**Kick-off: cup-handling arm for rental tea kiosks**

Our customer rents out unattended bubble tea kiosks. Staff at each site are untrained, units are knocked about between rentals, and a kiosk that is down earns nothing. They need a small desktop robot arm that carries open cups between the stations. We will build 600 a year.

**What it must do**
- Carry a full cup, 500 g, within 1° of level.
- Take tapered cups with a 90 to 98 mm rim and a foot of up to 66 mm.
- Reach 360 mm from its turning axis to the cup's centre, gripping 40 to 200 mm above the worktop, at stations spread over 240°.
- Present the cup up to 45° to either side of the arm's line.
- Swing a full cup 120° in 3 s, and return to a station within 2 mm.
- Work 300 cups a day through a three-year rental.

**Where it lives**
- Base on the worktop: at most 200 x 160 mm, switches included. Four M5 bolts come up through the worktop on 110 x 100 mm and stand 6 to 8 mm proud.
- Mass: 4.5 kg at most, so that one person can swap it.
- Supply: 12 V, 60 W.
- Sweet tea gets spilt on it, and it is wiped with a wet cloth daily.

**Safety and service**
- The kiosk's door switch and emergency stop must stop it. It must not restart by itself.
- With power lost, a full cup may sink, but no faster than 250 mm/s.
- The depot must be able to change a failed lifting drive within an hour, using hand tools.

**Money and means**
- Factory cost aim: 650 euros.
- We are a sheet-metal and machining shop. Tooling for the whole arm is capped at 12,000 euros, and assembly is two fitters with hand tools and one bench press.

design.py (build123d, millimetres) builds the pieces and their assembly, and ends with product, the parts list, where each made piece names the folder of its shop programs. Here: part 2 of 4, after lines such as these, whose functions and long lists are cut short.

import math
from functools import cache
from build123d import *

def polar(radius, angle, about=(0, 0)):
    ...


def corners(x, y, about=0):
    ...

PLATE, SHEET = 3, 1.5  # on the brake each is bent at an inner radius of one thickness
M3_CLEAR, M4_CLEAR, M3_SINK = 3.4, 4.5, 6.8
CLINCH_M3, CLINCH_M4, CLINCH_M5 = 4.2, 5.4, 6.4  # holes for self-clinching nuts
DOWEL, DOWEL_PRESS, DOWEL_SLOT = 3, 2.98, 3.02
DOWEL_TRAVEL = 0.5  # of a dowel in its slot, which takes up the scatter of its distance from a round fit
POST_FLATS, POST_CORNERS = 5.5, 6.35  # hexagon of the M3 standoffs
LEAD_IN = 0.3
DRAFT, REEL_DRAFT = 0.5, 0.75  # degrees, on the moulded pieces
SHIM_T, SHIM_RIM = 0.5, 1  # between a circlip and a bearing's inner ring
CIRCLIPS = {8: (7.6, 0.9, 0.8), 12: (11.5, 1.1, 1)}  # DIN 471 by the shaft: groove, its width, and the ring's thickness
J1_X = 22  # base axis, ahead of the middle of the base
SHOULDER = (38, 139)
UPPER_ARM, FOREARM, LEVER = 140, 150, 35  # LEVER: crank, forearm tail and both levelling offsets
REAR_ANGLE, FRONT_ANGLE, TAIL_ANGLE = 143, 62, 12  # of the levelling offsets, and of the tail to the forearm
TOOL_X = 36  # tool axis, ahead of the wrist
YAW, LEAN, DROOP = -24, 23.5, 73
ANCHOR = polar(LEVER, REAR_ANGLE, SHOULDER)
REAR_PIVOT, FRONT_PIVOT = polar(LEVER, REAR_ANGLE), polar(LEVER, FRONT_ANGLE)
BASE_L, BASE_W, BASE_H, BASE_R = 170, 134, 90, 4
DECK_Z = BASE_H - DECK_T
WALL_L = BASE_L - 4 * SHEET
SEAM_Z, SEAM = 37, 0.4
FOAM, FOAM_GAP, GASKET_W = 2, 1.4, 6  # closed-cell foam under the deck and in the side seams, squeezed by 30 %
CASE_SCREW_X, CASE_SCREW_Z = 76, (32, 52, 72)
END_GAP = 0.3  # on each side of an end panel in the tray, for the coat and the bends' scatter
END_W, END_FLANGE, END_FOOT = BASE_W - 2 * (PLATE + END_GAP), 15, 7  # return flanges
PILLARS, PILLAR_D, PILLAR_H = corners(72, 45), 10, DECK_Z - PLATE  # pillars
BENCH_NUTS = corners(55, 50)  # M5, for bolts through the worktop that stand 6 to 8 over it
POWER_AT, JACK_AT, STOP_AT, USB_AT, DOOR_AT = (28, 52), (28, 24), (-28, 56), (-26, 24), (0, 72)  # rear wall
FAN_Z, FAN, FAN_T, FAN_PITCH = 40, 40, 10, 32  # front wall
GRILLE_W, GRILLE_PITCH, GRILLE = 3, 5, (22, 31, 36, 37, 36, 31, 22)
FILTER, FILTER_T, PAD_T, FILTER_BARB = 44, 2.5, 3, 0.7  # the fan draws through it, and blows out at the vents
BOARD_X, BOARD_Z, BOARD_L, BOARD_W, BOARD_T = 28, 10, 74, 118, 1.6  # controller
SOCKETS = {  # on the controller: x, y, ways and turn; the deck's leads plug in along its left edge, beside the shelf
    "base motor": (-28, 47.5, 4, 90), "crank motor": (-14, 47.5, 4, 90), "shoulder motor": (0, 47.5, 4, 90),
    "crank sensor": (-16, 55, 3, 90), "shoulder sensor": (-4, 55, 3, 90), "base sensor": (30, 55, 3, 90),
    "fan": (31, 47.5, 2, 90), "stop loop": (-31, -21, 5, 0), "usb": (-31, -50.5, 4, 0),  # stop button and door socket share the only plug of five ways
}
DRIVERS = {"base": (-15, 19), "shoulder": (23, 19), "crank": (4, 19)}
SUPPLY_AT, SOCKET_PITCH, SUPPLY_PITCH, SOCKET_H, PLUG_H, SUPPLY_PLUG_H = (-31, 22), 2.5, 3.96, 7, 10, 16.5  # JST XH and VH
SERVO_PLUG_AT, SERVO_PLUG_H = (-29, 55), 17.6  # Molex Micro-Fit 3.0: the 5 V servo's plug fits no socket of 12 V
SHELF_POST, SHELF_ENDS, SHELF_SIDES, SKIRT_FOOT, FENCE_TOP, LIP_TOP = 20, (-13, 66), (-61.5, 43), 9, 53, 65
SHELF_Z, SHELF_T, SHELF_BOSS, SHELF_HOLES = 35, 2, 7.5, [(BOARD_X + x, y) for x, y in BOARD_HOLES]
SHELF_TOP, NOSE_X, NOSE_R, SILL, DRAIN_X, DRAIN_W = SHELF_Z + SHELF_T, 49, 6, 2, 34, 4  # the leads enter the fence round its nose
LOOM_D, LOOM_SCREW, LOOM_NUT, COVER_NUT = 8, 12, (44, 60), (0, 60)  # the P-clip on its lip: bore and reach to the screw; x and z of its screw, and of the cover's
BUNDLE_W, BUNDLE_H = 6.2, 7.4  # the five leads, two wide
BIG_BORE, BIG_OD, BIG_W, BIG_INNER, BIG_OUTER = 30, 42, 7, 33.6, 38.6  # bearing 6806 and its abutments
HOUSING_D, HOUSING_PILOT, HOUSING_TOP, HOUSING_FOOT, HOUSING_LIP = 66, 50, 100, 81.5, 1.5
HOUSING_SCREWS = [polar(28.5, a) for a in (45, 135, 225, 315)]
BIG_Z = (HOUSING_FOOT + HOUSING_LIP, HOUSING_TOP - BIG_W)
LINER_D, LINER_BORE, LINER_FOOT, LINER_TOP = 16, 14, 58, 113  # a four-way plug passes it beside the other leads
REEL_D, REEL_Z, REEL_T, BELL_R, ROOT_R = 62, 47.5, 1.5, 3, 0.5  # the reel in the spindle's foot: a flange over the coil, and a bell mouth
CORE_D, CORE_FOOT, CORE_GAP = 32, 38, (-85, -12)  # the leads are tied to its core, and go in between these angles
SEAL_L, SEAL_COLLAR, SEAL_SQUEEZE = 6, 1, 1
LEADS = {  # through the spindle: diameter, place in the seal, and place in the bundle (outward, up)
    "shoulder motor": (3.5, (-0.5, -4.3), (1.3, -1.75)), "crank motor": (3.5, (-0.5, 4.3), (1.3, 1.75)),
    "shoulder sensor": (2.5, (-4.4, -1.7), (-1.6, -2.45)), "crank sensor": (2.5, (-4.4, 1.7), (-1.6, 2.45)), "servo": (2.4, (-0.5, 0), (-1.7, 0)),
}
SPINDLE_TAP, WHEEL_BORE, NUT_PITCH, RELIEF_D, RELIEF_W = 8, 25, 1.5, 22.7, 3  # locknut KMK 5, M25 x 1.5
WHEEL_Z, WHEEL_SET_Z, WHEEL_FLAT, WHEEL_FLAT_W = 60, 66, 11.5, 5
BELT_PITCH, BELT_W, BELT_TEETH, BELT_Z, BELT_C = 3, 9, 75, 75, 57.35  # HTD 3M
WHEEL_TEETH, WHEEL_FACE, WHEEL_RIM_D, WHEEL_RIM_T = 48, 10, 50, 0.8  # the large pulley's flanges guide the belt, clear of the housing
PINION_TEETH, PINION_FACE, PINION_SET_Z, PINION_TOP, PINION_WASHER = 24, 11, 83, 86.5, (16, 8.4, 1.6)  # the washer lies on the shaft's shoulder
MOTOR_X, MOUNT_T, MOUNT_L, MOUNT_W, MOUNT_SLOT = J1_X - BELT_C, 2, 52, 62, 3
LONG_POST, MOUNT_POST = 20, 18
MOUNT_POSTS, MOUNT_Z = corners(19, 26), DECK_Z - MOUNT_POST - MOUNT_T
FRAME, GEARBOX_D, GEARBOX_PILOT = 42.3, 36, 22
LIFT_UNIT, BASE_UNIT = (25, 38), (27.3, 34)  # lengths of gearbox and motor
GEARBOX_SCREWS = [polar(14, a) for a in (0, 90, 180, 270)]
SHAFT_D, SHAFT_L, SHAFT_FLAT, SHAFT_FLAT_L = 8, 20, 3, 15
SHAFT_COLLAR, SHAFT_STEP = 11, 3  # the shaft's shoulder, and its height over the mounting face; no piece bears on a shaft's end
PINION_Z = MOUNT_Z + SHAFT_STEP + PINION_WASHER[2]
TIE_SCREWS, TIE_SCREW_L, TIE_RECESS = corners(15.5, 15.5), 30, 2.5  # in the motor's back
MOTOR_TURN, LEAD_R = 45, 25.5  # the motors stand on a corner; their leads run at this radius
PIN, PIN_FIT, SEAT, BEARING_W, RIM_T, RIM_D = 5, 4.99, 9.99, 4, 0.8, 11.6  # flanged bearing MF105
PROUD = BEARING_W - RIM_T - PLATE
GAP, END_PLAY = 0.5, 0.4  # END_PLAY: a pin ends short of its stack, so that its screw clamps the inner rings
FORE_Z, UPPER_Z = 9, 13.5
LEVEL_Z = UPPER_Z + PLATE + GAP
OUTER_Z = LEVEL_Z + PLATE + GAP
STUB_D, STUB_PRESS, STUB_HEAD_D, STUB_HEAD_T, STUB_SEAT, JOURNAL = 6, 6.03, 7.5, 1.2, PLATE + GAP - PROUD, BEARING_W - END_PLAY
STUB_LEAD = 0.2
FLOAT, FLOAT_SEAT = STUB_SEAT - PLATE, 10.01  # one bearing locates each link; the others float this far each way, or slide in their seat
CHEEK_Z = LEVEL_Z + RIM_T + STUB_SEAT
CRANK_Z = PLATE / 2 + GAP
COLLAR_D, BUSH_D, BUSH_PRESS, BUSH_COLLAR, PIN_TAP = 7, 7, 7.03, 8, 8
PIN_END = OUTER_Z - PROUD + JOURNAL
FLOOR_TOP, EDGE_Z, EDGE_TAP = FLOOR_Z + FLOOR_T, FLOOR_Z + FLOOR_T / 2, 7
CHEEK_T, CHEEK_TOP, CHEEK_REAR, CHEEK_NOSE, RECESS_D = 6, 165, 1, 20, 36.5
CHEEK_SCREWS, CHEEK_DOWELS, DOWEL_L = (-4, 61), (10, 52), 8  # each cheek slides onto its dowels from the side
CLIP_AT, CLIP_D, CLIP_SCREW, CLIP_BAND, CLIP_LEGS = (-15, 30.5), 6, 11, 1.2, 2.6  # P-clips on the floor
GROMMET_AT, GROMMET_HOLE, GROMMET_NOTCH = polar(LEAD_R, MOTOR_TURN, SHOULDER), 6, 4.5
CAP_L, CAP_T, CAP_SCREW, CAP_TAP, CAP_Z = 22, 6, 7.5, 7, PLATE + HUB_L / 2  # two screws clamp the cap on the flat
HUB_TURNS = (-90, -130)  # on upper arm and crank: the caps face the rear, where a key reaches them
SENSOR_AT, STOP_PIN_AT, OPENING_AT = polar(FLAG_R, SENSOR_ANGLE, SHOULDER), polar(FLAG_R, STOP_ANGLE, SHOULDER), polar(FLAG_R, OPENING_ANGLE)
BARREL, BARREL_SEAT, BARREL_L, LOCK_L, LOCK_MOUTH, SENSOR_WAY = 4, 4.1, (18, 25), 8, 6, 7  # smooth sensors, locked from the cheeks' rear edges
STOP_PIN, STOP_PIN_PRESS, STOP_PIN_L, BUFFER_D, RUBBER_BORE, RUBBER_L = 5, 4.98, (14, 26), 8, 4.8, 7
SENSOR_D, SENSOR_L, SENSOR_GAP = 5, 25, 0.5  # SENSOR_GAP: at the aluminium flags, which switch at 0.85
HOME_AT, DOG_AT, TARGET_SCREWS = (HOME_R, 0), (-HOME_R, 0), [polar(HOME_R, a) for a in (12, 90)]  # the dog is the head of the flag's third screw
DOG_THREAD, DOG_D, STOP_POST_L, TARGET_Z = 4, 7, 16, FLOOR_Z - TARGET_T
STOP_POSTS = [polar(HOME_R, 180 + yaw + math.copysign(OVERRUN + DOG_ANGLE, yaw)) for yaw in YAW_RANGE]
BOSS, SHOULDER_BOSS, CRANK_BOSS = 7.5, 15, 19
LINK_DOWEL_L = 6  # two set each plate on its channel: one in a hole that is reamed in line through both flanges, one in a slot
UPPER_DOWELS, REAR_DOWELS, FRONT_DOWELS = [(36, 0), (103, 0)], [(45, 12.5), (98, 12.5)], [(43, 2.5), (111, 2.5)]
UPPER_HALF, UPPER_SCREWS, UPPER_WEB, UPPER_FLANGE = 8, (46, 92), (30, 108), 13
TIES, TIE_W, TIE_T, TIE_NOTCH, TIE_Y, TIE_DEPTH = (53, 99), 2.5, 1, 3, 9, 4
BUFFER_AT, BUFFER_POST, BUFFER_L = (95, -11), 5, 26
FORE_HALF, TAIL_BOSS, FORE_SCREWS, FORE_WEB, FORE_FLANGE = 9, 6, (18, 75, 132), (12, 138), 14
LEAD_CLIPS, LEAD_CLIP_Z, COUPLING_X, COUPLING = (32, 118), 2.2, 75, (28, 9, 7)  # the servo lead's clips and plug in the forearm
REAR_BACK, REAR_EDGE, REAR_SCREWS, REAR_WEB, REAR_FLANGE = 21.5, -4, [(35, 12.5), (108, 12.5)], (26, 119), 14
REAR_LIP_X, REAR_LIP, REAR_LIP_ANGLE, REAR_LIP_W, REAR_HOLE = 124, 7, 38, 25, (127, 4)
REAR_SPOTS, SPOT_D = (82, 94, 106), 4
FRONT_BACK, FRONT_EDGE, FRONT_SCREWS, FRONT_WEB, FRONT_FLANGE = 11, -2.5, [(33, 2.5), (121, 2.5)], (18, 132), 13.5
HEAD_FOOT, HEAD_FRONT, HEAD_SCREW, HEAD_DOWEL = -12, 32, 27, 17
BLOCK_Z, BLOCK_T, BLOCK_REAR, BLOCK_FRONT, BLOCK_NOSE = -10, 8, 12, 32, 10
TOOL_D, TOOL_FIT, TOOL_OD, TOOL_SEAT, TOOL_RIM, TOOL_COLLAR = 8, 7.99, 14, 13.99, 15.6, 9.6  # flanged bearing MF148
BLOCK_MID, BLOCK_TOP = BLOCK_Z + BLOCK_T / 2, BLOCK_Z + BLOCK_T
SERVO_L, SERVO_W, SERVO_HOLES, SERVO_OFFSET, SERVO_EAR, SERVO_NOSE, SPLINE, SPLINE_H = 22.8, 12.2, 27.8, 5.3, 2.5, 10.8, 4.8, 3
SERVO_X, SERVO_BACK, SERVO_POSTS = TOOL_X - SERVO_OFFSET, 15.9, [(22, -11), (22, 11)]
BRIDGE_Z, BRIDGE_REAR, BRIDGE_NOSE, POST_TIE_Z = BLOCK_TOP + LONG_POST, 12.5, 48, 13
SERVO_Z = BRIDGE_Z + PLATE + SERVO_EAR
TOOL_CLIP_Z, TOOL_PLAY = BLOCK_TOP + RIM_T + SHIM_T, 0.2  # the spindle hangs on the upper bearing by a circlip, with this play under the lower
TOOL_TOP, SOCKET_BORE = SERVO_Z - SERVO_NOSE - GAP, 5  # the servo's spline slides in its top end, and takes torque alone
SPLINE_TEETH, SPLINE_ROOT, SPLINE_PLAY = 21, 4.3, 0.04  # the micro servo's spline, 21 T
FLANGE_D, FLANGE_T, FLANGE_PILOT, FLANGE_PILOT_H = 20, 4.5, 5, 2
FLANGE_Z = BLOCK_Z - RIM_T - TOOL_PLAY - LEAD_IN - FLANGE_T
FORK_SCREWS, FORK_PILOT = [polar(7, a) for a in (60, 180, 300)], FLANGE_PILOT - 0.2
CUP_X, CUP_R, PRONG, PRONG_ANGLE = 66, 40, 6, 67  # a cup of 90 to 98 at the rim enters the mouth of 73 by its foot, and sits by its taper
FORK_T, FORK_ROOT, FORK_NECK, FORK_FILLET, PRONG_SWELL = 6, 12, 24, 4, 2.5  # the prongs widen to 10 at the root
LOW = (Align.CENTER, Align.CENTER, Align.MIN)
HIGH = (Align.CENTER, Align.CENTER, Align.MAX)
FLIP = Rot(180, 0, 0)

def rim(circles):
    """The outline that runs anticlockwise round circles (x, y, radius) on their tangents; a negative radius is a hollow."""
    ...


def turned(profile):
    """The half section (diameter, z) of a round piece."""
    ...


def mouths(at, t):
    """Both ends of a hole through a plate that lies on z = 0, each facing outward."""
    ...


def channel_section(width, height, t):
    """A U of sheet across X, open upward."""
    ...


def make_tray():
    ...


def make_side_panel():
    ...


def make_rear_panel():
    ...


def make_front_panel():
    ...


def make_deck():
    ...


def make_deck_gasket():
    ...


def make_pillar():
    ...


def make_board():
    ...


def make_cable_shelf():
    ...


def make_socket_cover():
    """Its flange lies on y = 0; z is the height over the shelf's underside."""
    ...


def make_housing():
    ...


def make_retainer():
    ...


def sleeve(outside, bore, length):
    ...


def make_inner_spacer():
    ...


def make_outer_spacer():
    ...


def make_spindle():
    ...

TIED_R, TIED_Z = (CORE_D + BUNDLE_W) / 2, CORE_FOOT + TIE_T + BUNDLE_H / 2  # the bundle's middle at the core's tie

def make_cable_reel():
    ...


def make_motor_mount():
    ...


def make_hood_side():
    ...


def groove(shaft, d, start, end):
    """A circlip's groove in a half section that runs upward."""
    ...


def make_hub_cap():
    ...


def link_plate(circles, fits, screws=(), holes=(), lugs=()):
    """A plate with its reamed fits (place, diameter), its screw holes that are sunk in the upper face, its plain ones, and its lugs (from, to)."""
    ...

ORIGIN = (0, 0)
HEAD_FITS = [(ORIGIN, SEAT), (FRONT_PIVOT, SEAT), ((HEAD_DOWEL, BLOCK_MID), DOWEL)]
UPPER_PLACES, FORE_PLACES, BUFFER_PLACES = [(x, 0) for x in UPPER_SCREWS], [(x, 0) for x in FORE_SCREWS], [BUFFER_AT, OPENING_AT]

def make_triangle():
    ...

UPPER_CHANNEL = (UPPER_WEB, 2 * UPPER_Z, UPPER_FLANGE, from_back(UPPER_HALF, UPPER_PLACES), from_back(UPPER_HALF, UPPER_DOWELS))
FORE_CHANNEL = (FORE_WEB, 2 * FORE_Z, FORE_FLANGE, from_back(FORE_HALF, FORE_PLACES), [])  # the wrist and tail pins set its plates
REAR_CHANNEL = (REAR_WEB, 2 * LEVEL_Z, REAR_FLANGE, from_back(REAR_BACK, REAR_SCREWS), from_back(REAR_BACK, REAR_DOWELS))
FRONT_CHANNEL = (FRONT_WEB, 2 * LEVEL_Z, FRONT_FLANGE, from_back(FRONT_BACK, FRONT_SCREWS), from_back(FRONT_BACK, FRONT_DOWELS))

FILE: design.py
def channel(ends, width, height, nuts, dowels):
    with BuildPart(mode=Mode.PRIVATE) as web:
        extrude(Plane.YZ.offset(ends[0]) * channel_section(width, height, SHEET), amount=ends[1] - ends[0], dir=(1, 0, 0))
        for places, d in ((nuts, CLINCH_M3), (dowels[:1], DOWEL)):
            for x, z in places:
                with Locations(Pos(x, 0, z) * Rot(90, 0, 0)):
                    Hole(d / 2, width)
        for at in dowels[1:]:
            with BuildSketch(Plane.XZ):
                with Locations(at):
                    SlotCenterToCenter(DOWEL_TRAVEL, DOWEL_SLOT)
            extrude(amount=width, both=True, mode=Mode.SUBTRACT)
    return web.part


def make_upper_channel():
    with BuildPart() as web:
        add(channel(*UPPER_CHANNEL))
        with Locations(*[(x, j * (TIE_Y + UPPER_Z / 2)) for x in TIES for j in (-1, 1)]):  # notches for the cable ties
            Box(TIE_NOTCH, UPPER_Z, TIE_DEPTH, align=LOW, mode=Mode.SUBTRACT)
    return web.part


def make_forearm_channel():
    return channel(*FORE_CHANNEL)


def make_rear_channel():
    centre, out = (REAR_LIP_X, 2 * SHEET), REAR_LIP_ANGLE - 90
    tips = [polar(REAR_LIP, REAR_LIP_ANGLE, polar(r, out, centre)) for r in (2 * SHEET, SHEET)]
    with BuildPart() as web:
        add(channel(*REAR_CHANNEL))
        lip = rim([(REAR_WEB[1], 0, 0), (*centre, 2 * SHEET), (*tips[0], 0), (*tips[1], 0), (*centre, -SHEET), (REAR_WEB[1], SHEET, 0)])
        extrude(Plane.XZ * lip, amount=REAR_LIP_W / 2, both=True)
        with Locations(*[(x, 0) for x in REAR_SPOTS]):
            Hole(SPOT_D / 2, SHEET)
    return web.part


def make_front_channel():
    return channel(*FRONT_CHANNEL)


STUB_PIN, FLOATING_PIN = (STUB_SEAT, STUB_SEAT + JOURNAL), (STUB_SEAT - FLOAT, STUB_SEAT + BEARING_W + FLOAT)  # shoulder and end


def headed_pin(seat, end):
    c = LEAD_IN
    with BuildPart() as pin:
        revolve(turned([(3, -STUB_HEAD_T), (STUB_HEAD_D, -STUB_HEAD_T), (STUB_HEAD_D, 0), (STUB_PRESS, 0), (STUB_PRESS, seat - STUB_LEAD), (STUB_PRESS - STUB_LEAD, seat), (PIN_FIT, seat), (PIN_FIT, end - c), (PIN_FIT - 2 * c, end), (3, end)]), Axis.Z)
    return pin.part


def make_stub_pin():
    return headed_pin(*STUB_PIN)


def make_floating_pin():
    return headed_pin(*FLOATING_PIN)


# Each through pin: the two shoulders of its collar, and its half length
ELBOW_PIN, WRIST_PIN, TAIL_PIN = (PROUD - FORE_Z, FORE_Z - PROUD, PIN_END), (-FORE_Z, FORE_Z, PIN_END), (-FORE_Z, -PLATE / 2 - PROUD, FORE_Z + PLATE - END_PLAY)


def through_pin(low, high, end):
    c = LEAD_IN
    with BuildPart() as pin:
        revolve(turned([(0, -end), (PIN_FIT - 2 * c, -end), (PIN_FIT, c - end), (PIN_FIT, low), (COLLAR_D, low), (COLLAR_D, high), (PIN_FIT, high), (PIN_FIT, end - c), (PIN_FIT - 2 * c, end), (0, end)]), Axis.Z)
        with Locations((0, 0, end), (0, 0, -end)):
            Hole(3 / 2, PIN_TAP)
    return pin.part


def make_elbow_pin():
    return through_pin(*ELBOW_PIN)


def make_wrist_pin():
    return through_pin(*WRIST_PIN)


def make_tail_pin():
    return through_pin(*TAIL_PIN)


BUSH_IN, BUSH_OUT = FORE_Z + RIM_T - UPPER_Z, GAP + PLATE + GAP - PROUD


def make_elbow_bush():
    c = LEAD_IN
    with BuildPart() as bush:
        revolve(turned([(PIN, BUSH_IN), (BUSH_PRESS - 2 * c, BUSH_IN), (BUSH_PRESS, BUSH_IN + c), (BUSH_PRESS, 0), (BUSH_COLLAR, 0), (BUSH_COLLAR, BUSH_OUT), (PIN, BUSH_OUT)]), Axis.Z)
    return bush.part


WRIST_SLEEVE, TAIL_SLEEVE = (COLLAR_D, PIN + 0.1, OUTER_Z - PROUD - FORE_Z - PLATE), (COLLAR_D, PIN + 0.1, FORE_Z - PLATE / 2 - RIM_T)


def make_wrist_sleeve():
    return sleeve(*WRIST_SLEEVE)


def make_tail_sleeve():
    return sleeve(*TAIL_SLEEVE)


def make_buffer_post():
    with BuildPart() as post:  # the rubber of one stops the elbow's folding, that of the other its opening
        Cylinder(BUFFER_POST / 2, 2 * UPPER_Z)
        with Locations((0, 0, UPPER_Z), (0, 0, -UPPER_Z)):
            Hole(3 / 2, PIN_TAP)
    return post.part


# ---------------------------------------------------------------- head


def make_head_cheek():
    circles = [(*ORIGIN, BOSS), (7, HEAD_FOOT + 4, 4), (HEAD_FRONT - 4, HEAD_FOOT + 4, 4), (*FRONT_PIVOT, BOSS), (-1, 18, -9)]
    return link_plate(circles, HEAD_FITS, holes=[(HEAD_SCREW, BLOCK_MID)])


def block_outline():
    side, hollow = OUTER_Z - 1, BLOCK_NOSE + 4.5
    return rim([(BLOCK_REAR + 1, -side, 1), (BLOCK_FRONT - 1, -side, 1), (BLOCK_FRONT + 4, -hollow, -4), (TOOL_X, 0, BLOCK_NOSE), (BLOCK_FRONT + 4, hollow, -4), (BLOCK_FRONT - 1, side, 1), (BLOCK_REAR + 1, side, 1)])


def make_head_block():
    with BuildPart() as block:
        extrude(block_outline(), amount=BLOCK_T, dir=(0, 0, 1))
        with Locations(*mouths((TOOL_X, 0), BLOCK_T)):
            CounterSinkHole(TOOL_SEAT / 2, TOOL_SEAT / 2 + LEAD_IN, BLOCK_T, 90)
        with Locations(*SERVO_POSTS):
            Hole(3 / 2, BLOCK_T)
        for x, d, depth in ((HEAD_SCREW, 3, EDGE_TAP), (HEAD_DOWEL, DOWEL_PRESS, DOWEL_L - PLATE)):
            with Locations(*[Pos(x, j * OUTER_Z, BLOCK_T / 2) * Rot(90, 0, 0) for j in (-1, 1)]):
                Hole(d / 2, depth)
    return block.part


SERVO_SCREWS = [(SERVO_X + i * SERVO_HOLES / 2, 0) for i in (-1, 1)]


def make_servo_bridge():
    nose, rear = BLOCK_NOSE, BRIDGE_REAR + 2
    with BuildPart() as bridge:
        with BuildSketch():
            add(rim([(rear, -4, 2), (BRIDGE_REAR + 3.5, -10.5, -2), (*SERVO_POSTS[0], 3.5), (BRIDGE_NOSE - nose, 0, nose), (*SERVO_POSTS[1], 3.5), (BRIDGE_REAR + 3.5, 10.5, -2), (rear, 4, 2)]))
            with Locations((SERVO_X, 0)):
                Rectangle(SERVO_L + GAP, SERVO_W + GAP, mode=Mode.SUBTRACT)
            for places, d in ((SERVO_POSTS, M3_CLEAR), (SERVO_SCREWS, 2)):
                with Locations(*places):
                    Circle(d / 2, mode=Mode.SUBTRACT)
        extrude(amount=PLATE)
    return bridge.part


TOOL_FLANK = TOOL_CLIP_Z + CIRCLIPS[TOOL_D][2]
TOOL_GROOVE, SOCKET_MOUTH = (CIRCLIPS[TOOL_D][0], TOOL_FLANK - CIRCLIPS[TOOL_D][1], TOOL_FLANK), SPLINE + 0.2


def spline_points(play):
    return [polar(((SPLINE_ROOT if k % 2 else SPLINE) + play) / 2, k * 180 / SPLINE_TEETH) for k in range(2 * SPLINE_TEETH)]


def make_tool_spindle():
    c, pilot, face = LEAD_IN, FORK_PILOT, FLANGE_Z + FLANGE_T
    with BuildPart() as spindle:
        revolve(turned([
            (0, FLANGE_Z - FLANGE_PILOT_H), (pilot - 2 * c, FLANGE_Z - FLANGE_PILOT_H), (pilot, FLANGE_Z - FLANGE_PILOT_H + c), (pilot, FLANGE_Z), (FLANGE_D, FLANGE_Z), (FLANGE_D, face),
            (TOOL_COLLAR, face), (TOOL_COLLAR, face + c), (TOOL_FIT, face + c), *groove(TOOL_FIT, *TOOL_GROOVE), (TOOL_FIT, TOOL_TOP - c), (TOOL_FIT - 2 * c, TOOL_TOP), (0, TOOL_TOP),
        ]), Axis.Z)
        with Locations(*[(x, y, face) for x, y in FORK_SCREWS]):
            Hole(3 / 2, FLANGE_T)
        with Locations((0, 0, TOOL_TOP)):  # deeper than the spline's socket, for the broach's chips
            CounterSinkHole(SPLINE_ROOT / 2, SOCKET_MOUTH / 2, SOCKET_BORE, 90)
        with BuildSketch(Plane.XY.offset(TOOL_TOP)):
            Polygon(*spline_points(SPLINE_PLAY), align=None)
        extrude(amount=-SPLINE_H, mode=Mode.SUBTRACT)
    return spindle.part


def make_cup_fork():
    cup, back = (CUP_X, 0), (CUP_X - PRONG_SWELL, 0)
    tip = polar(CUP_R + PRONG / 2, PRONG_ANGLE, cup)
    outside, angle = math.dist(back, tip) + PRONG / 2, math.degrees(math.atan2(tip[1], tip[0] - back[0]))
    with BuildPart() as fork:
        with BuildSketch() as plan:
            with BuildLine():
                ThreePointArc(polar(CUP_R, PRONG_ANGLE, cup), polar(CUP_R, 180, cup), polar(CUP_R, -PRONG_ANGLE, cup))
                ThreePointArc(polar(outside, angle, back), polar(outside, 180, back), polar(outside, -angle, back))
                for j in (-1, 1):
                    ThreePointArc(polar(CUP_R, j * PRONG_ANGLE, cup), polar(PRONG / 2, j * (PRONG_ANGLE - 90), (tip[0], j * tip[1])), polar(outside, j * angle, back))
            make_face()
            Circle(FORK_ROOT)
            Rectangle(FORK_NECK, 2 * FORK_ROOT, align=(Align.MIN, Align.CENTER))
            fillet([corner for corner in plan.vertices() if FORK_ROOT < corner.X < FORK_NECK], FORK_FILLET)
            Circle(FLANGE_PILOT / 2, mode=Mode.SUBTRACT)
            with Locations(*FORK_SCREWS):
                Circle(M3_CLEAR / 2, mode=Mode.SUBTRACT)
        extrude(amount=FORK_T)
    return fork.part


# ---------------------------------------------------------------- bought parts


def screw(head, d, length, key, top):
    """A socket screw from the half section of its head."""
    with BuildPart() as part:
        revolve(turned([(0, -length), (0.8 * d, -length), (d, 0.1 * d - length), *head, (0, top)]), Axis.Z)
        with BuildSketch(Plane.XY.offset(top)):
            RegularPolygon(key / 2, 6, major_radius=False)
        extrude(amount=-0.55 * key, mode=Mode.SUBTRACT)
    return part.part


def make_button_screw(d, length):
    across, high, key = {3: (5.7, 1.65, 2), 4: (7.6, 2.2, 2.5)}[d]
    return screw([(d, 0), (across, 0), (across, 0.15 * high), (0.84 * across, 0.62 * high), (0.48 * across, high)], d, length, key, high)


def make_pivot_screw():
    return screw([(3, 0), (6.9, 0), (6.9, 0.6), (5.2, 0.6), (4.4, 1.25), (2.8, 1.65)], 3, 6, 2, 1.65)


def make_sunk_screw(length):
    return screw([(3, -1.86), (6.72, 0)], 3, length, 2, 0)


def make_cap_screw(d, length):
    across, key = {2: (3.8, 1.5), 3: (5.5, 2.5), 4: (7, 3)}[d]
    return screw([(d, 0), (across, 0), (across, 0.9 * d), (0.9 * across, d)], d, length, key, d)


def make_pan_screw(d, length):
    across, high = {2: (4, 1.6), 3: (5.6, 2.4)}[d]
    with BuildPart() as part:
        revolve(turned([(0, -length), (d, -length), (d, 0), (across, 0), (across, 0.45 * high), (0.6 * across, high), (0, high)]), Axis.Z)
        with Locations((0, 0, high), Pos(0, 0, high) * Rot(0, 0, 90)):
            Box(d, d / 4, high, mode=Mode.SUBTRACT)
    return part.part


def make_set_screw(d, length):
    return screw([(d, 0)], d, length, d / 2, 0)


def make_lock_screw():
    """A set screw whose nylon tip ends on z = 0; the two are one solid."""
    with BuildPart() as part:
        with Locations((0, 0, LOCK_L)):
            add(make_set_screw(3, LOCK_L - 0.75))
        Cylinder(1.5 / 2, 0.75, align=LOW)
    return part.part


def make_dowel(d, length):
    with BuildPart() as dowel:
        Cylinder(d / 2, length, align=LOW)
        chamfer(dowel.edges().filter_by(GeomType.CIRCLE), d / 10)
    return dowel.part


def make_nut(d, flats, high):
    with BuildPart() as nut:
        with BuildSketch():
            RegularPolygon(flats / 2, 6, major_radius=False)
            Circle(d / 2, mode=Mode.SUBTRACT)
        extrude(amount=high)
    return nut.part


def make_clinch_nut(d, shank, across, high):
    with BuildPart() as nut:
        revolve(turned([(d, -0.9), (shank, -0.9), (shank, 0), (across, 0), (across, high), (d, high)]), Axis.Z)
    return nut.part


def make_post(length, stud):
    """A hexagon standoff, with a stud below or tapped at both ends."""
    with BuildPart() as post:
        with BuildSketch():
            RegularPolygon(POST_FLATS / 2, 6, major_radius=False)
        extrude(amount=length)
        with Locations((0, 0, length)):
            Hole(3 / 2, 7)
        Cylinder(3 / 2, stud, align=HIGH) if stud else Hole(3 / 2, 7)
    return post.part


def make_circlip(shaft):
    """Sprung into its groove, with its gap at -y."""
    lug, back, hole, wide, gap = {8: (3.2, 1.5, 1.2, 2.4, 1.8), 12: (3.3, 1.8, 1.7, 3.4, 3.3)}[shaft]
    inner, across = CIRCLIPS[shaft][0] / 2, (gap + wide) / 2
    down = math.sqrt((inner + lug - hole) ** 2 - across**2)
    with BuildPart() as ring:
        with BuildSketch() as plan:
            with Locations((0, 0.2 * back)):
                Circle(inner + 0.8 * back)
            with Locations((-across, -0.6 * inner), (across, -0.6 * inner)):
                Rectangle(wide, inner + lug, align=(Align.CENTER, Align.MAX))
            Circle(inner + lug, mode=Mode.INTERSECT)
            Circle(inner, mode=Mode.SUBTRACT)
            Rectangle(gap, inner + 2 * lug, align=(Align.CENTER, Align.MAX), mode=Mode.SUBTRACT)
            fillet(plan.vertices(), 0.15 * back)
            with Locations((-across, -down), (across, -down)):
                Circle(hole / 2, mode=Mode.SUBTRACT)
        extrude(amount=CIRCLIPS[shaft][2])
    return ring.part


def make_shim(shaft):
    return sleeve(shaft + 2 * SHIM_RIM, shaft, SHIM_T)


def make_seam_strip():
    with BuildPart() as strip:  # at its free thickness
        Box(WALL_L, PLATE, FOAM, align=LOW)
    return strip.part


def make_locknut():
    with BuildPart() as nut:
        revolve(turned([(WHEEL_BORE, 0), (32, 0), (38, -1.7), (38, -9), (WHEEL_BORE, -9)]), Axis.Z)
        with PolarLocations(38 / 2, 4):
            Box(4, 5, 20, mode=Mode.SUBTRACT)
    return nut.part


def make_nyloc_nut():
    with BuildPart() as nut:
        add(make_nut(3, 5.5, 2.4))
        revolve(turned([(3, 2.4), (5.2, 2.4), (4.4, 4), (3, 4)]), Axis.Z)
    return nut.part


def make_p_clip(d, reach):
    """The cables run along x; the screw is at +y."""
    outside = d / 2 + CLIP_BAND
    with BuildPart() as clip:
        with BuildSketch(Plane.YZ):
            with Locations((0, outside)):
                Circle(outside)
            Rectangle(reach + 5, CLIP_LEGS, align=(Align.MIN, Align.MIN))
            with Locations((0, outside)):
                Circle(d / 2, mode=Mode.SUBTRACT)
        extrude(amount=5, both=True)
        with Locations((0, reach)):
            Hole(4.4 / 2)
    return clip.part


def make_lead_clip():
    """The lead runs along x, and snaps in from above."""
    with BuildPart() as clip:
        with BuildSketch(Plane.YZ):
            with Locations((0, LEAD_CLIP_Z)):
                Circle(LEAD_CLIP_Z)
                Circle(LEADS["servo"][0] / 2, mode=Mode.SUBTRACT)
                Rectangle(1.2, LEAD_CLIP_Z, align=(Align.CENTER, Align.MIN), mode=Mode.SUBTRACT)
        extrude(amount=3, both=True)
        Box(10, 10, 1, align=LOW)
    return clip.part


def make_cable_seal():
    with BuildPart() as seal:
        Cylinder(LINER_D / 2, SEAL_COLLAR, align=LOW)
        Cylinder((LINER_BORE + SEAL_SQUEEZE) / 2, SEAL_L, align=HIGH)
        for d, at, _ in LEADS.values():
            with Locations(at):
                Hole(d / 2)
    return seal.part


def make_lead_socket():
    length, wide, high = COUPLING
    with BuildPart() as socket:
        with Locations((-length / 2, 0)):
            Box(length - 8, wide, high, align=(Align.MIN, Align.CENTER, Align.MIN))
        with Locations((-4, 0, 1)):
            Box(length, wide - 2, high - 2, align=(Align.MIN, Align.CENTER, Align.MIN), mode=Mode.SUBTRACT)
            Box(length, 1.2, high, align=(Align.MIN, Align.CENTER, Align.MIN), mode=Mode.SUBTRACT)  # keyway
    return socket.part


def make_lead_plug():
    length, wide, high = COUPLING
    with BuildPart() as plug:
        with Locations((-4, 0, 1)):
            Box(length / 2 + 4, wide - 1.96, high - 2, align=(Align.MIN, Align.CENTER, Align.MIN))
            Box(length / 2 + 4, 1, high - 1, align=(Align.MIN, Align.CENTER, Align.MIN))
    return plug.part


def make_inner_ring(bore, land, low, high):
    c = 0.15
    with BuildPart() as ring:
        revolve(turned([(bore + 2 * c, low), (land, low), (land, high), (bore + 2 * c, high), (bore, high - c), (bore, low + c)]), Axis.Z)
    return ring.part


def make_outer_ring(outside, land, shield, low, high, flange=None):
    """With its shields, which lie 0.2 under the faces; a flange stands on z = 0."""
    c, land = 0.15 if flange else 0.4, land + 0.1
    back = [(outside, 0), (flange, 0), (flange, high)] if flange else [(outside, high - c), (outside - 2 * c, high)]
    with BuildPart() as ring:
        revolve(turned([(land, low + 0.2), (shield, low + 0.2), (shield, low), (outside - 2 * c, low), (outside, low + c), *back, (shield, high), (shield, high - 0.2), (land, high - 0.2)]), Axis.Z)
    return ring.part


def make_gearmotor(gearbox, length):
    back = -gearbox - length
    with BuildPart() as case:
        for top, high, corner in ((-gearbox, 8, 4.5), (-gearbox - 8, length - 17, 6), (back + 9, 9, 4.5)):  # front cap, stator, rear cap
            with BuildSketch(Plane.XY.offset(top)) as section:
                Rectangle(FRAME, FRAME)
                chamfer(section.vertices(), corner)
            extrude(amount=-high)
        Cylinder(GEARBOX_D / 2, gearbox, align=HIGH)
        Cylinder(GEARBOX_PILOT / 2 - 0.005, 2, align=LOW)
        with Locations((FRAME / 2, 0, back + 1)):  # keyed socket
            Box(7.2, 16, 8, align=(Align.MIN, Align.CENTER, Align.MIN))
        with Locations((LEAD_R, 0, back + 4)):
            Box(4.46, 13.8, 5, align=LOW, mode=Mode.SUBTRACT)
        Hole(SHAFT_COLLAR / 2 + 0.03, 10)
        with Locations(*GEARBOX_SCREWS):
            Hole(3 / 2, 7)
        with Locations((0, 0, back)):
            Hole(8 / 2, 2)
            with Locations(*TIE_SCREWS):
                Hole(6 / 2, TIE_RECESS)
                Hole(3 / 2, TIE_RECESS + TIE_SCREW_L + 1.5)
    return case.part


def make_gearmotor_shaft():
    with BuildPart() as shaft:
        with Locations((0, 0, -9.9)):
            Cylinder(SHAFT_COLLAR / 2, SHAFT_STEP + 9.9, align=LOW)
            Cylinder(SHAFT_D / 2 - 0.005, SHAFT_L + 9.9, align=LOW)
        chamfer(shaft.edges().sort_by(Axis.Z)[-1], GAP)
        with Locations((-SHAFT_FLAT, 0, SHAFT_L)):
            Box(SHAFT_D, SHAFT_D, SHAFT_FLAT_L, align=(Align.MAX, Align.CENTER, Align.MAX), mode=Mode.SUBTRACT)
    return shaft.part


def make_supply_socket():
    with BuildPart() as socket:
        Box(8.5, 7.9, 3.2, align=LOW)
        with Locations((-3.5, 0)):
            Box(1.5, 4.6, 9.4, align=LOW)  # key and lock ramp
        with GridLocations(0, SUPPLY_PITCH, 1, 2):
            Box(1.14, 1.14, 10.9, align=LOW)
    return socket.part


def make_supply_plug():
    with BuildPart() as plug:
        with Locations((0.75, 0, 3.2)):
            Box(7, 7.9, SUPPLY_PLUG_H - 3.2, align=LOW)
        with GridLocations(0, SUPPLY_PITCH, 1, 2):
            Box(1.1, 1.1, 11.5, align=LOW, mode=Mode.SUBTRACT)
    return plug.part


def make_servo_socket():
    with BuildPart() as socket:
        Box(12.65, 4.4, 9.9, align=LOW)
        with Locations((0, 2.2, 7)):  # catch for the plug's latch
            Box(1.4, 1.4, 1.5, align=(Align.CENTER, Align.MIN, Align.MIN))
        with Locations((0, 0, 3)):
            with GridLocations(3, 0, 3, 1):
                Box(2.5, 2.5, 9.9, align=LOW, mode=Mode.SUBTRACT)
    return socket.part


def make_servo_plug():
    with BuildPart() as plug:
        with Locations((0, 0, 9.9)):
            Box(9.85, 4.4, SERVO_PLUG_H - 9.9, align=LOW)
            with GridLocations(3, 0, 3, 1):
                Box(2.5, 2.54, 6.3, align=HIGH)
        with Locations((0, 2.2, 11)):
            Box(3.4, 1.6, 2, align=(Align.CENTER, Align.MIN, Align.MIN))
        with Locations((0, 3.8, 6)):
            Box(3.4, 0.9, 10, align=(Align.CENTER, Align.MIN, Align.MIN))
    return plug.part


def make_stepper_driver():
    """A plug-in module with two rows of pins, its chip and a finned sink."""
    with BuildPart() as driver:
        with GridLocations(12.7, 0, 2, 1):
            Box(2.5, 20.3, 2.5, align=LOW)
        with Locations((0, 0, 2.5)):
            Box(15.2, 20.3, 1.6, align=LOW)
            Box(4.4, 9.7, 2.7, align=LOW)
        with Locations((0, 0, 5.2)):
            Box(9, 9, 12, align=LOW)
        with Locations((0, 0, 6.7)):
            with GridLocations(0, 2.05, 1, 4):
                Box(9, 1.25, 12, align=LOW, mode=Mode.SUBTRACT)
    return driver.part


def make_motor_plug():
    with BuildPart() as plug:
        Box(4.5, 13.8, 7, align=LOW)
    return plug.part


def make_socket(ways):
    with BuildPart() as socket:
        Box(5.8, ways * SOCKET_PITCH + 2.4, SOCKET_H, align=LOW)
        with Locations((0, 0, 2)):
            Box(4.1, ways * SOCKET_PITCH + 0.8, SOCKET_H, align=LOW, mode=Mode.SUBTRACT)
            Box(3, 1.2, SOCKET_H, align=(Align.MIN, Align.CENTER, Align.MIN), mode=Mode.SUBTRACT)  # keyway
    return socket.part


def make_plug(ways):
    with BuildPart() as plug:
        with Locations((0, 0, 2)):
            Box(4.14, ways * SOCKET_PITCH + 0.8, PLUG_H - 2, align=LOW)
            Box(2.9, 1, PLUG_H - 2, align=(Align.MIN, Align.CENTER, Align.MIN))
    return plug.part


def pitch_radius(teeth):
    return teeth * BELT_PITCH / (2 * math.pi)


BELT_LAND = 0.38


def pulley_teeth(teeth):
    outside = pitch_radius(teeth) - BELT_LAND
    with BuildSketch(mode=Mode.PRIVATE) as section:
        Circle(outside)
        with PolarLocations(outside - 0.25, teeth):
            Circle(1.05, mode=Mode.SUBTRACT)
    return section.sketch


def make_small_pulley():
    with BuildPart() as pulley:
        extrude(pulley_teeth(PINION_TEETH), amount=PINION_FACE)
        Cylinder(16 / 2, PINION_TOP - PINION_Z, align=LOW)
        with BuildSketch():  # D bore, round at its mouth
            Circle(SHAFT_D / 2)
            with Locations((-SHAFT_FLAT - 0.01, 0)):
                Rectangle(SHAFT_D, SHAFT_D, align=(Align.MAX, Align.CENTER), mode=Mode.SUBTRACT)
        extrude(amount=PINION_TOP - PINION_Z, mode=Mode.SUBTRACT)
        Hole(SHAFT_D / 2, 1.5)
        with Locations(*[Pos(0, 0, PINION_SET_Z - PINION_Z) * turn for turn in (Rot(0, -90, 0), Rot(90, 0, 0))]):
            Cylinder(3 / 2, 10, align=LOW, mode=Mode.SUBTRACT)
    return pulley.part


def make_large_pulley():
    with BuildPart() as pulley:
        extrude(Pos(0, 0, BELT_Z - WHEEL_Z) * pulley_teeth(WHEEL_TEETH), amount=WHEEL_FACE / 2, both=True)
        with Locations(*[(0, 0, BELT_Z - WHEEL_Z + j * (WHEEL_FACE + WHEEL_RIM_T) / 2) for j in (-1, 1)]):
            Cylinder(WHEEL_RIM_D / 2, WHEEL_RIM_T)
        Cylinder(38 / 2, BELT_Z - WHEEL_Z, align=LOW)
        Cylinder(BIG_INNER / 2, BIG_Z[0] - WHEEL_Z, align=LOW)
        Hole(WHEEL_BORE / 2)
        with Locations(Pos(0, 0, WHEEL_SET_Z - WHEEL_Z) * Rot(0, 90, 0)):
            Cylinder(4 / 2, 20, align=LOW, mode=Mode.SUBTRACT)
    return pulley.part


def make_belt():
    with BuildPart() as belt:
        with BuildSketch():
            for offset, mode in ((0.8, Mode.ADD), (-BELT_LAND, Mode.SUBTRACT)):
                add(rim([(0, 0, pitch_radius(WHEEL_TEETH) + offset), (-BELT_C, 0, pitch_radius(PINION_TEETH) + offset)]), mode=mode)
        extrude(amount=BELT_W / 2, both=True)
    return belt.part


def make_sensor(d, length):
    """An inductive switch that senses at z = 0."""
    with BuildPart() as sensor:
        Cylinder(d / 2, length, align=LOW)
    return sensor.part

def make_grommet():
    with BuildPart() as grommet:
        revolve(turned([(4, -3), (8, -3), (8, -SHEET), (GROMMET_HOLE, -SHEET), (GROMMET_HOLE, 0), (8, 0), (7, 1.5), (4, 1.5)]), Axis.Z)
    return grommet.part


def make_cable_tie(wide, deep):
    with BuildPart() as tie:
        with BuildSketch(Plane.YZ):
            with Locations((0, -TIE_T)):
                RectangleRounded(wide + 2 * TIE_T, deep + 2 * TIE_T, 1, align=(Align.CENTER, Align.MIN))
            Rectangle(wide, deep, align=(Align.CENTER, Align.MIN), mode=Mode.SUBTRACT)
        extrude(amount=TIE_W / 2, both=True)
        with Locations((0, wide / 2 - 5, deep + TIE_T)):
            Box(4.5, 4.5, 3, align=LOW)
    return tie.part


def make_servo():
    with BuildPart() as case:
        with Locations((-SERVO_OFFSET, 0, -SERVO_BACK)):
            Box(SERVO_L, SERVO_W, 22.7, align=LOW)
        fillet(case.edges().filter_by(Axis.Z), 0.6)
        with BuildSketch():
            with Locations((-SERVO_OFFSET, 0)):
                RectangleRounded(32.3, SERVO_W, 1)
                with GridLocations(SERVO_HOLES, 0, 2, 1):
                    Circle(2.2 / 2, mode=Mode.SUBTRACT)
        extrude(amount=SERVO_EAR)
        Cylinder(11.6 / 2, SERVO_NOSE, align=LOW)
        with Locations((-6.6, 0)):
            Cylinder(5.6 / 2, SERVO_NOSE, align=LOW)
        with Locations((0, 0, SERVO_NOSE)):
            Hole(SPLINE / 2 + 0.04, 5)
    return case.part


def make_servo_output():
    with BuildPart() as output:
        with Locations((0, 0, SERVO_NOSE + 0.3)):
            Cylinder(SPLINE / 2 + 0.01, 5.2, align=HIGH)
        with BuildSketch(Plane.XY.offset(SERVO_NOSE)):
            Polygon(*spline_points(0), align=None)
        extrude(amount=SPLINE_H)
        with Locations((0, 0, SERVO_NOSE + SPLINE_H)):
            Hole(2 / 2, 4.5)
    return output.part


def make_panel_part(flange, high, neck, deep, mouth, tags):
    """A round socket or button on a panel's face at z = 0, with its threaded neck and its solder tags behind."""
    with BuildPart() as part:
        Cylinder(flange / 2, high, align=LOW)
        chamfer(part.edges().sort_by(Axis.Z)[-1], GAP)
        Cylinder(neck / 2, deep, align=HIGH)
        with Locations((0, 0, -deep)):
            with GridLocations(neck / 2, 0, 2, 1):
                Box(0.5, 2.2, tags, align=HIGH)
        with BuildSketch(Plane.XY.offset(high)):
            add(mouth[0])
        extrude(amount=-mouth[1], mode=Mode.SUBTRACT)
    return part.part


def make_rocker_switch():
    with BuildPart() as switch:
        Box(21, 15, 2, align=LOW)
        Box(19, 12.8, 12.5, align=HIGH)
        with Locations((-3.5, 0, -12.5), (3.5, 0, -12.5)):
            Box(0.8, 4.8, 7, align=HIGH)
        with Locations((0, 0, -SHEET)):  # barbs behind the panel
            Box(20, 6, 1.5, align=HIGH)
        with BuildSketch(Plane.XZ):
            Polygon((-8, 2), (8, 2), (8, 5), (0, 3), (-8, 2.5), align=None)
        extrude(amount=5, both=True)
    return switch.part


def make_fan():
    with BuildPart() as fan:
        with BuildSketch():
            RectangleRounded(FAN, FAN, 3)
            Circle(37.4 / 2, mode=Mode.SUBTRACT)
            with GridLocations(FAN_PITCH, FAN_PITCH, 2, 2):
                Circle(3.5 / 2, mode=Mode.SUBTRACT)
        extrude(amount=FAN_T)
        Cylinder(21 / 2, FAN_T - 1, align=LOW)
        with PolarLocations(14.5, 3):
            Box(10, 2, 2, align=LOW)
        with PolarLocations(13.5, 7):
            with Locations((0, 0, 5.8)):
                Box(8, 8, 0.8, rotation=(35, 0, 0))
    return fan.part


def make_filter_frame():
    with BuildPart() as frame:
        with BuildSketch():  # the cover's barbs catch in the rebate at the wall
            RectangleRounded(FILTER, FILTER - 2 * FILTER_BARB, 3)
        extrude(amount=1)
        with BuildSketch(Plane.XY.offset(1)):
            RectangleRounded(FILTER, FILTER, 3)
        extrude(amount=FILTER_T - 1)
        Hole(max(GRILLE) / 2)
        with Locations((0, 0, FILTER_T)):
            with GridLocations(FAN_PITCH, FAN_PITCH, 2, 2):
                CounterSinkHole(M3_CLEAR / 2, M3_SINK / 2, FILTER_T, 90)
    return frame.part


def make_filter_pad():
    with BuildPart() as pad:
        with BuildSketch():
            RectangleRounded(FILTER, FILTER, 3)
        extrude(amount=PAD_T)
    return pad.part


def make_filter_cover():
    with BuildPart() as cover:
        with BuildSketch():
            RectangleRounded(FILTER + 2, FILTER + 2, 4)
        extrude(amount=FILTER_T + PAD_T + 1)
        with BuildSketch():
            RectangleRounded(FILTER, FILTER, 3)
        extrude(amount=FILTER_T + PAD_T, mode=Mode.SUBTRACT)
        with BuildSketch():
            with GridLocations(0, GRILLE_PITCH, 1, len(GRILLE)):
                SlotOverall(max(GRILLE), GRILLE_W)
        extrude(amount=FILTER, mode=Mode.SUBTRACT)
        with GridLocations(0, FILTER, 1, 2):
            Box(FAN_PITCH, 2 * FILTER_BARB, 1, align=LOW)
    return cover.part


# ---------------------------------------------------------------- frames

AXIS = Pos(J1_X, 0, 0)
TURRET = AXIS * Rot(0, 0, YAW)
SIDE = TURRET * Rot(90, 0, 0)  # x forward, y up, z toward the robot's right
UPPER = SIDE * Pos(*SHOULDER) * Rot(0, 0, 90 - LEAN)
CRANK = SIDE * Pos(*SHOULDER) * Rot(0, 0, 180 - DROOP)
ROD = SIDE * Pos(*polar(LEVER, 180 + TAIL_ANGLE - DROOP, SHOULDER)) * Rot(0, 0, 90 - LEAN)
REAR = SIDE * Pos(*ANCHOR) * Rot(0, 0, 90 - LEAN)
ELBOW = SIDE * Pos(*polar(UPPER_ARM, 90 - LEAN, SHOULDER))
FORE = ELBOW * Rot(0, 0, -DROOP)
FRONT = ELBOW * Pos(*FRONT_PIVOT) * Rot(0, 0, -DROOP)
WRIST = ELBOW * Pos(*polar(FOREARM, -DROOP))
HEAD = WRIST * Rot(-90, 0, 0)  # x forward, z up
TOOL = HEAD * Pos(TOOL_X, 0, 0)
BOARD = Pos(BOARD_X, 0, BOARD_Z + BOARD_T)
REAR_WALL = Location(Plane((-BASE_L / 2, 0, 0), x_dir=(0, 1, 0), z_dir=(1, 0, 0)))
FRONT_WALL = Location(Plane((BASE_L / 2, 0, 0), x_dir=(0, -1, 0), z_dir=(-1, 0, 0)))
BASE_MOTOR = Pos(MOTOR_X, 0, MOUNT_Z)
LIFT_MOTORS = [SIDE * Pos(*SHOULDER, CHEEK_Z + PLATE) * Rot(0, 0, MOTOR_TURN) * FLIP, SIDE * Pos(*SHOULDER, -CHEEK_Z - PLATE) * Rot(0, 0, MOTOR_TURN)]
UPPER_HUB, CRANK_HUB = UPPER * Rot(0, 0, HUB_TURNS[0]), CRANK * Rot(0, 0, HUB_TURNS[1])
HUBS = [UPPER_HUB * Pos(0, 0, UPPER_Z + PLATE) * FLIP, CRANK_HUB * Pos(0, 0, -CRANK_Z) * FLIP]
SERVO = TOOL * Pos(0, 0, SERVO_Z) * FLIP
LIP_OUT, LIP_IN = Pos(0, SHELF_SIDES[1], SHELF_Z) * Rot(DRAFT, 0, 0), Pos(0, SHELF_SIDES[1] - SHELF_T, SHELF_Z) * Rot(-DRAFT, 0, 0)
LOOM_CLIP = LIP_OUT * Pos(LOOM_NUT[0], 0, LOOM_NUT[1] - LOOM_SCREW - SHELF_Z) * Rot(-90, 0, 180)
FAN_FILTER = FRONT_WALL * Pos(0, FAN_Z) * FLIP


def both(frame, places, z):
    """Places at z on the right and then on the left of a link, each with its +z outward."""
    return [frame * Pos(*at, z) for at in places] + [frame * Pos(*at, -z) * FLIP for at in places]


def facing(at, way):
    return Location(Plane(at, z_dir=way))


if __name__ == "__main__":
    side_panel, pillar, hood_side, hub_cap, triangle, head_cheek = make_side_panel(), make_pillar(), make_hood_side(), make_hub_cap(), make_triangle(), make_head_cheek()
    stub_pin, floating_pin, elbow_bush, wrist_sleeve, buffer_post = make_stub_pin(), make_floating_pin(), make_elbow_bush(), make_wrist_sleeve(), make_buffer_post()
    button, sunk, cap, set_screw, post = cache(make_button_screw), cache(make_sunk_screw), cache(make_cap_screw), cache(make_set_screw), cache(make_post)
    pivot_screw, clinch, bench_nut, board_post = make_pivot_screw(), make_clinch_nut(3, CLINCH_M3, 6.3, 1.5), make_clinch_nut(5, CLINCH_M5, 8.7, 2), sleeve(CLINCH_M3, 3, BOARD_Z)
    dowel, link_dowel, rubber, lock_screw = make_dowel(DOWEL, DOWEL_L), make_dowel(DOWEL, LINK_DOWEL_L), sleeve(BUFFER_D, RUBBER_BORE, RUBBER_L), make_lock_screw()
    outer, inner = make_outer_ring(10, 6.4, 8.4, RIM_T - BEARING_W, RIM_T, RIM_D), make_inner_ring(PIN, 6.4, RIM_T - BEARING_W, RIM_T)
    big_outer, big_inner = make_outer_ring(BIG_OD, BIG_INNER, BIG_OUTER, 0, BIG_W), make_inner_ring(BIG_BORE, BIG_INNER, 0, BIG_W)
    lift_motor, shaft, tie_screw, plug, grommet = make_gearmotor(*LIFT_UNIT), make_gearmotor_shaft(), make_pan_screw(3, TIE_SCREW_L), make_motor_plug(), make_grommet()
    tie, lead_clip, fan_nut, pan_screw = make_cable_tie(2 * TIE_Y, TIE_DEPTH), make_lead_clip(), make_nyloc_nut(), make_pan_screw(2, 5)

    pivots = [  # flanged link bearings, right then left
        *both(ELBOW, [ORIGIN, REAR_PIVOT, FRONT_PIVOT], OUTER_Z + PLATE),
        *both(WRIST, [ORIGIN, FRONT_PIVOT], OUTER_Z + PLATE),
        FORE * Pos(0, 0, FORE_Z + PLATE),
        *both(REAR, [ORIGIN], LEVEL_Z + PLATE),
        *[ROD * Pos(x, 0, PLATE / 2) for x in (0, UPPER_ARM)],
    ]
    floating = FORE * Pos(0, 0, -FORE_Z - PLATE) * FLIP
    stubs = [both(frame, [at], LEVEL_Z) for frame, at in ((REAR, (UPPER_ARM, 0)), (FRONT, ORIGIN), (FRONT, (FOREARM, 0)))] + [[at * FLIP for at in both(SIDE, [ANCHOR], CHEEK_Z + PLATE)]]
    tool_seats = [TOOL * Pos(0, 0, BLOCK_TOP), TOOL * Pos(0, 0, BLOCK_Z) * FLIP]
    tool_outer, tool_inner = make_outer_ring(TOOL_OD, TOOL_COLLAR, 12.4, RIM_T - BEARING_W, RIM_T, TOOL_RIM), make_inner_ring(TOOL_D, TOOL_COLLAR, RIM_T - BEARING_W, RIM_T)
    webs = [(UPPER, UPPER_PLACES, UPPER_Z), (FORE, FORE_PLACES, FORE_Z), (REAR, REAR_SCREWS, LEVEL_Z), (FRONT, FRONT_SCREWS, LEVEL_Z)]
    link_dowels = [(UPPER, UPPER_DOWELS, UPPER_Z), (REAR, REAR_DOWELS, LEVEL_Z), (FRONT, FRONT_DOWELS, LEVEL_Z)]
    walls = [(i * CASE_SCREW_X, z) for i in (-1, 1) for z in CASE_SCREW_Z]
    upper_web, fore_web = UPPER * Pos(0, UPPER_HALF) * Rot(90, 0, 0), FORE * Pos(0, -FORE_HALF) * Rot(-90, 0, 0)
    support = UPPER * Pos(0, 0, -UPPER_Z - PLATE) * FLIP
    caps = [at * Pos(-SHAFT_FLAT, 0, CAP_Z) * Rot(0, -90, 0) for at in HUBS]
    stop_pins = [at * FLIP for at in both(SIDE, [STOP_PIN_AT], CHEEK_Z + CHEEK_T)]
    sensor_faces = (UPPER_Z + PLATE + SENSOR_GAP, CRANK_Z + PLATE + SENSOR_GAP)
    servo_d = LEADS["servo"][0]
    post_tie = HEAD * Location(Plane((SERVO_POSTS[0][0] - servo_d / 2, SERVO_POSTS[0][1] - POST_FLATS / 2, POST_TIE_Z), x_dir=(0, 0, 1), z_dir=(0, 1, 0)))
    motors = [(at, sum(LIFT_UNIT)) for at in LIFT_MOTORS] + [(BASE_MOTOR * Rot(0, 0, 90), sum(BASE_UNIT))]
    fan_holes = [(x, FAN_Z + y) for x, y in corners(FAN_PITCH / 2, FAN_PITCH / 2)]
    panel_parts = [REAR_WALL * Pos(*at) * FLIP for at in (JACK_AT, USB_AT, STOP_AT, DOOR_AT)]
    p_clip, clips = make_p_clip(CLIP_D, CLIP_SCREW), [TURRET * Pos(CLIP_AT[0], j * CLIP_AT[1], FLOOR_TOP) * Rot(0, 0, a) for j, a in ((-1, 180), (1, 0))]
    home, stop_post, stop_posts = AXIS * Pos(*HOME_AT), make_dowel(STOP_PIN, STOP_POST_L), [AXIS * Pos(x, y, DECK_Z) for x, y in STOP_POSTS]
    reel_tie = TURRET * Location(Plane((CORE_D / 2 + BUNDLE_W, 0, TIED_Z), x_dir=(0, -1, 0), z_dir=(-1, 0, 0)))
    seam_strip, cover_nuts = make_seam_strip(), [LIP_IN * Pos(x, -SHEET, z - SHELF_Z) * Rot(90, 0, 0) for x, z in (COVER_NUT, LOOM_NUT)]
    seats = {name: BOARD * Pos(x, y) * Rot(0, 0, turn) for name, (x, y, _, turn) in SOCKETS.items()}
    sockets = {ways: [at for name, at in seats.items() if SOCKETS[name][2] == ways] for ways in (2, 3, 4, 5)}
    socket, board_plug, driver = cache(make_socket), cache(make_plug), make_stepper_driver()

    assembly = Compound(children=[
        Pos(0, 0, 0) * make_tray(),  # Tray-1
        *[Rot(0, 0, a) * Rot(90, 0, 0) * Pos(0, 0, END_W / 2) * side_panel for a in (0, 180)],  # Side panel
        *[Pos(0, j * (BASE_W - PLATE) / 2, SEAM_Z) * seam_strip for j in (-1, 1)],  # Seam strip
        REAR_WALL * make_rear_panel(),  # Rear panel-1
        FRONT_WALL * make_front_panel(),  # Front panel-1
        *[at * FLIP * clinch for at in both(Rot(90, 0, 0), walls, END_W / 2 - SHEET)],  # Case nut
        *[at * Pos(0, 0, -END_GAP * (z > SEAM_Z)) * button(3, 6) for at, (_, z) in zip(both(Rot(90, 0, 0), walls, BASE_W / 2), 2 * walls)],  # Case screw
        *[Pos(x, y, PLATE) * bench_nut for x, y in BENCH_NUTS],  # Bench nut
        *[Pos(x, y, PLATE) * pillar for x, y in PILLARS],  # Pillar
        *[Pos(x, y, 0) * FLIP * sunk(10) for x, y in PILLARS],  # Tray screw
        Pos(0, 0, DECK_Z) * make_deck(),  # Deck-1
        Pos(0, 0, DECK_Z - FOAM) * make_deck_gasket(),  # Deck gasket-1
        *[Pos(x, y, BASE_H) * button(4, 12) for x, y in PILLARS],  # Deck screw
        *[Pos(x, y, 0) * board_post for x, y in SHELF_HOLES],  # Board post
        Pos(BOARD_X, 0, BOARD_Z) * make_board(),  # Controller board-1
        *[Pos(x, y, BOARD_Z + BOARD_T) * post(SHELF_POST, 6) for x, y in SHELF_HOLES],  # Shelf post
        Pos(0, 0, SHELF_Z) * make_cable_shelf(),  # Cable shelf-1
        *[Pos(x, y, SHELF_TOP) * sunk(10) for x, y in SHELF_HOLES],  # Shelf screw
        cover_nuts[1] * make_clinch_nut(4, CLINCH_M4, 7.9, 2),  # Shelf nut-1
        LOOM_CLIP * make_p_clip(LOOM_D, LOOM_SCREW),  # Loom clip-1
        LOOM_CLIP * Pos(0, LOOM_SCREW, CLIP_LEGS) * button(4, 8),  # Loom screw-1
        LIP_IN * make_socket_cover(),  # Socket cover-1
        cover_nuts[0] * clinch,  # Cover nut-1
        LIP_OUT * Pos(COVER_NUT[0], 0, COVER_NUT[1] - SHELF_Z) * Rot(-90, 0, 0) * button(3, 6),  # Cover screw-1
        *[at * socket(2) for at in sockets[2]],  # Two-way socket
        *[at * socket(3) for at in sockets[3]],  # Three-way socket
        *[at * socket(4) for at in sockets[4]],  # Four-way socket
        *[at * socket(5) for at in sockets[5]],  # Five-way socket
        *[BOARD * Pos(*at) * driver for at in DRIVERS.values()],  # Stepper driver
        BOARD * Pos(*SUPPLY_AT) * make_supply_socket(),  # Supply socket-1
        BOARD * Pos(*SERVO_PLUG_AT) * make_servo_socket(),  # Servo socket-1
        *[at * board_plug(2) for at in sockets[2]],  # Two-way plug
        *[at * board_plug(3) for at in sockets[3]],  # Three-way plug
        *[at * board_plug(4) for at in sockets[4]],  # Four-way plug
        *[at * board_plug(5) for at in sockets[5]],  # Five-way plug
        BOARD * Pos(*SUPPLY_AT) * make_supply_plug(),  # Supply plug-1
        BOARD * Pos(*SERVO_PLUG_AT) * make_servo_plug(),  # Servo plug-1
        REAR_WALL * Pos(*POWER_AT) * FLIP * make_rocker_switch(),  # Power switch-1
        panel_parts[0] * make_panel_part(13.8, 2, 12, 14, (Circle(3.15) - Circle(1.2), 10), 4.5),  # Power socket-1
        panel_parts[1] * make_panel_part(19, 2, 16, 15, (SlotOverall(8.4, 2.6), 6.5), 3),  # USB socket-1
        panel_parts[2] * make_panel_part(18, 2, 16, 19, (Circle(6.3) - Circle(6), 1.5), 4),  # Stop button-1
        panel_parts[3] * make_panel_part(10, 2, 8, 8, (Circle(1.9) - Circle(0.65), 7), 3),  # Door socket-1
        panel_parts[0] * Pos(0, 0, -SHEET) * FLIP * make_nut(12, 15, 2.5),  # Power socket nut-1
        *[at * Pos(0, 0, -SHEET) * FLIP * make_nut(16, 19, 2.5) for at in panel_parts[1:3]],  # Panel nut
        panel_parts[3] * Pos(0, 0, -SHEET) * FLIP * make_nut(8, 10, 2),  # Door socket nut-1
        FRONT_WALL * Pos(0, FAN_Z, SHEET + FAN_T) * FLIP * make_fan(),  # Fan-1
        FAN_FILTER * make_filter_frame(),  # Filter frame-1
        FAN_FILTER * Pos(0, 0, FILTER_T) * make_filter_pad(),  # Filter pad-1
        FAN_FILTER * make_filter_cover(),  # Filter cover-1
        *[FRONT_WALL * Pos(*at, -FILTER_T) * FLIP * sunk(20) for at in fan_holes],  # Fan screw
        *[FRONT_WALL * Pos(*at, SHEET + FAN_T) * fan_nut for at in fan_holes],  # Fan nut

        AXIS * make_housing(),  # Bearing housing-1
        *[AXIS * Pos(0, 0, z) * big_outer for z in BIG_Z],  # Base bearing outer
        *[AXIS * Pos(0, 0, z) * big_inner for z in BIG_Z],  # Base bearing inner
        AXIS * Pos(0, 0, BIG_Z[0] + BIG_W) * make_outer_spacer(),  # Outer spacer-1
        AXIS * Pos(0, 0, BIG_Z[0] + BIG_W) * make_inner_spacer(),  # Inner spacer-1
        AXIS * Pos(0, 0, HOUSING_TOP) * make_retainer(),  # Bearing retainer-1
        *[AXIS * Pos(x, y, HOUSING_TOP + SHEET) * button(3, 16) for x, y in HOUSING_SCREWS],  # Housing screw
        TURRET * make_spindle(),  # Spindle-1
        TURRET * Pos(0, 0, LINER_FOOT) * sleeve(LINER_D, LINER_BORE, LINER_TOP - LINER_FOOT),  # Cable liner-1
        TURRET * make_cable_reel(),  # Cable reel-1
        reel_tie * make_cable_tie(BUNDLE_H, BUNDLE_W + REEL_T + 0.05),  # Reel tie-1
        TURRET * Pos(0, 0, LINER_TOP) * make_cable_seal(),  # Cable seal-1
        TURRET * Pos(0, 0, WHEEL_Z) * make_large_pulley(),  # Large pulley-1
        TURRET * Pos(WHEEL_FLAT + 6, 0, WHEEL_SET_Z) * Rot(0, 90, 0) * set_screw(4, 6),  # Large pulley screw-1
        TURRET * Pos(0, 0, WHEEL_Z) * make_locknut(),  # Spindle nut-1
        AXIS * Pos(0, 0, BELT_Z) * make_belt(),  # Belt-1
        BASE_MOTOR * make_motor_mount(),  # Motor mount-1
        BASE_MOTOR * Rot(0, 0, 90) * make_gearmotor(*BASE_UNIT),  # Base gearmotor-1
        BASE_MOTOR * shaft,  # Base gearmotor shaft-1
        *[BASE_MOTOR * Pos(x, y, MOUNT_T) * button(3, 8) for x, y in GEARBOX_SCREWS],  # Base gearbox screw
        BASE_MOTOR * Pos(0, 0, SHAFT_STEP) * sleeve(*PINION_WASHER),  # Pulley washer-1
        Pos(MOTOR_X, 0, PINION_Z) * make_small_pulley(),  # Small pulley-1
        Pos(MOTOR_X - SHAFT_FLAT - 5, 0, PINION_SET_Z) * Rot(0, -90, 0) * set_screw(3, 5),  # Small pulley screw-1
        Pos(MOTOR_X, -SHAFT_D / 2 - 4, PINION_SET_Z) * Rot(90, 0, 0) * set_screw(3, 4),  # Small pulley side screw-1
        *[BASE_MOTOR * Pos(x, y, MOUNT_T) * post(MOUNT_POST, 0) for x, y in MOUNT_POSTS],  # Mount post
        *[Pos(MOTOR_X + x, y, BASE_H) * sunk(10) for x, y in MOUNT_POSTS],  # Post screw
        *[BASE_MOTOR * Pos(x, y) * FLIP * pivot_screw for x, y in MOUNT_POSTS],  # Mount screw
        *[at * stop_post for at in stop_posts],  # Stop post
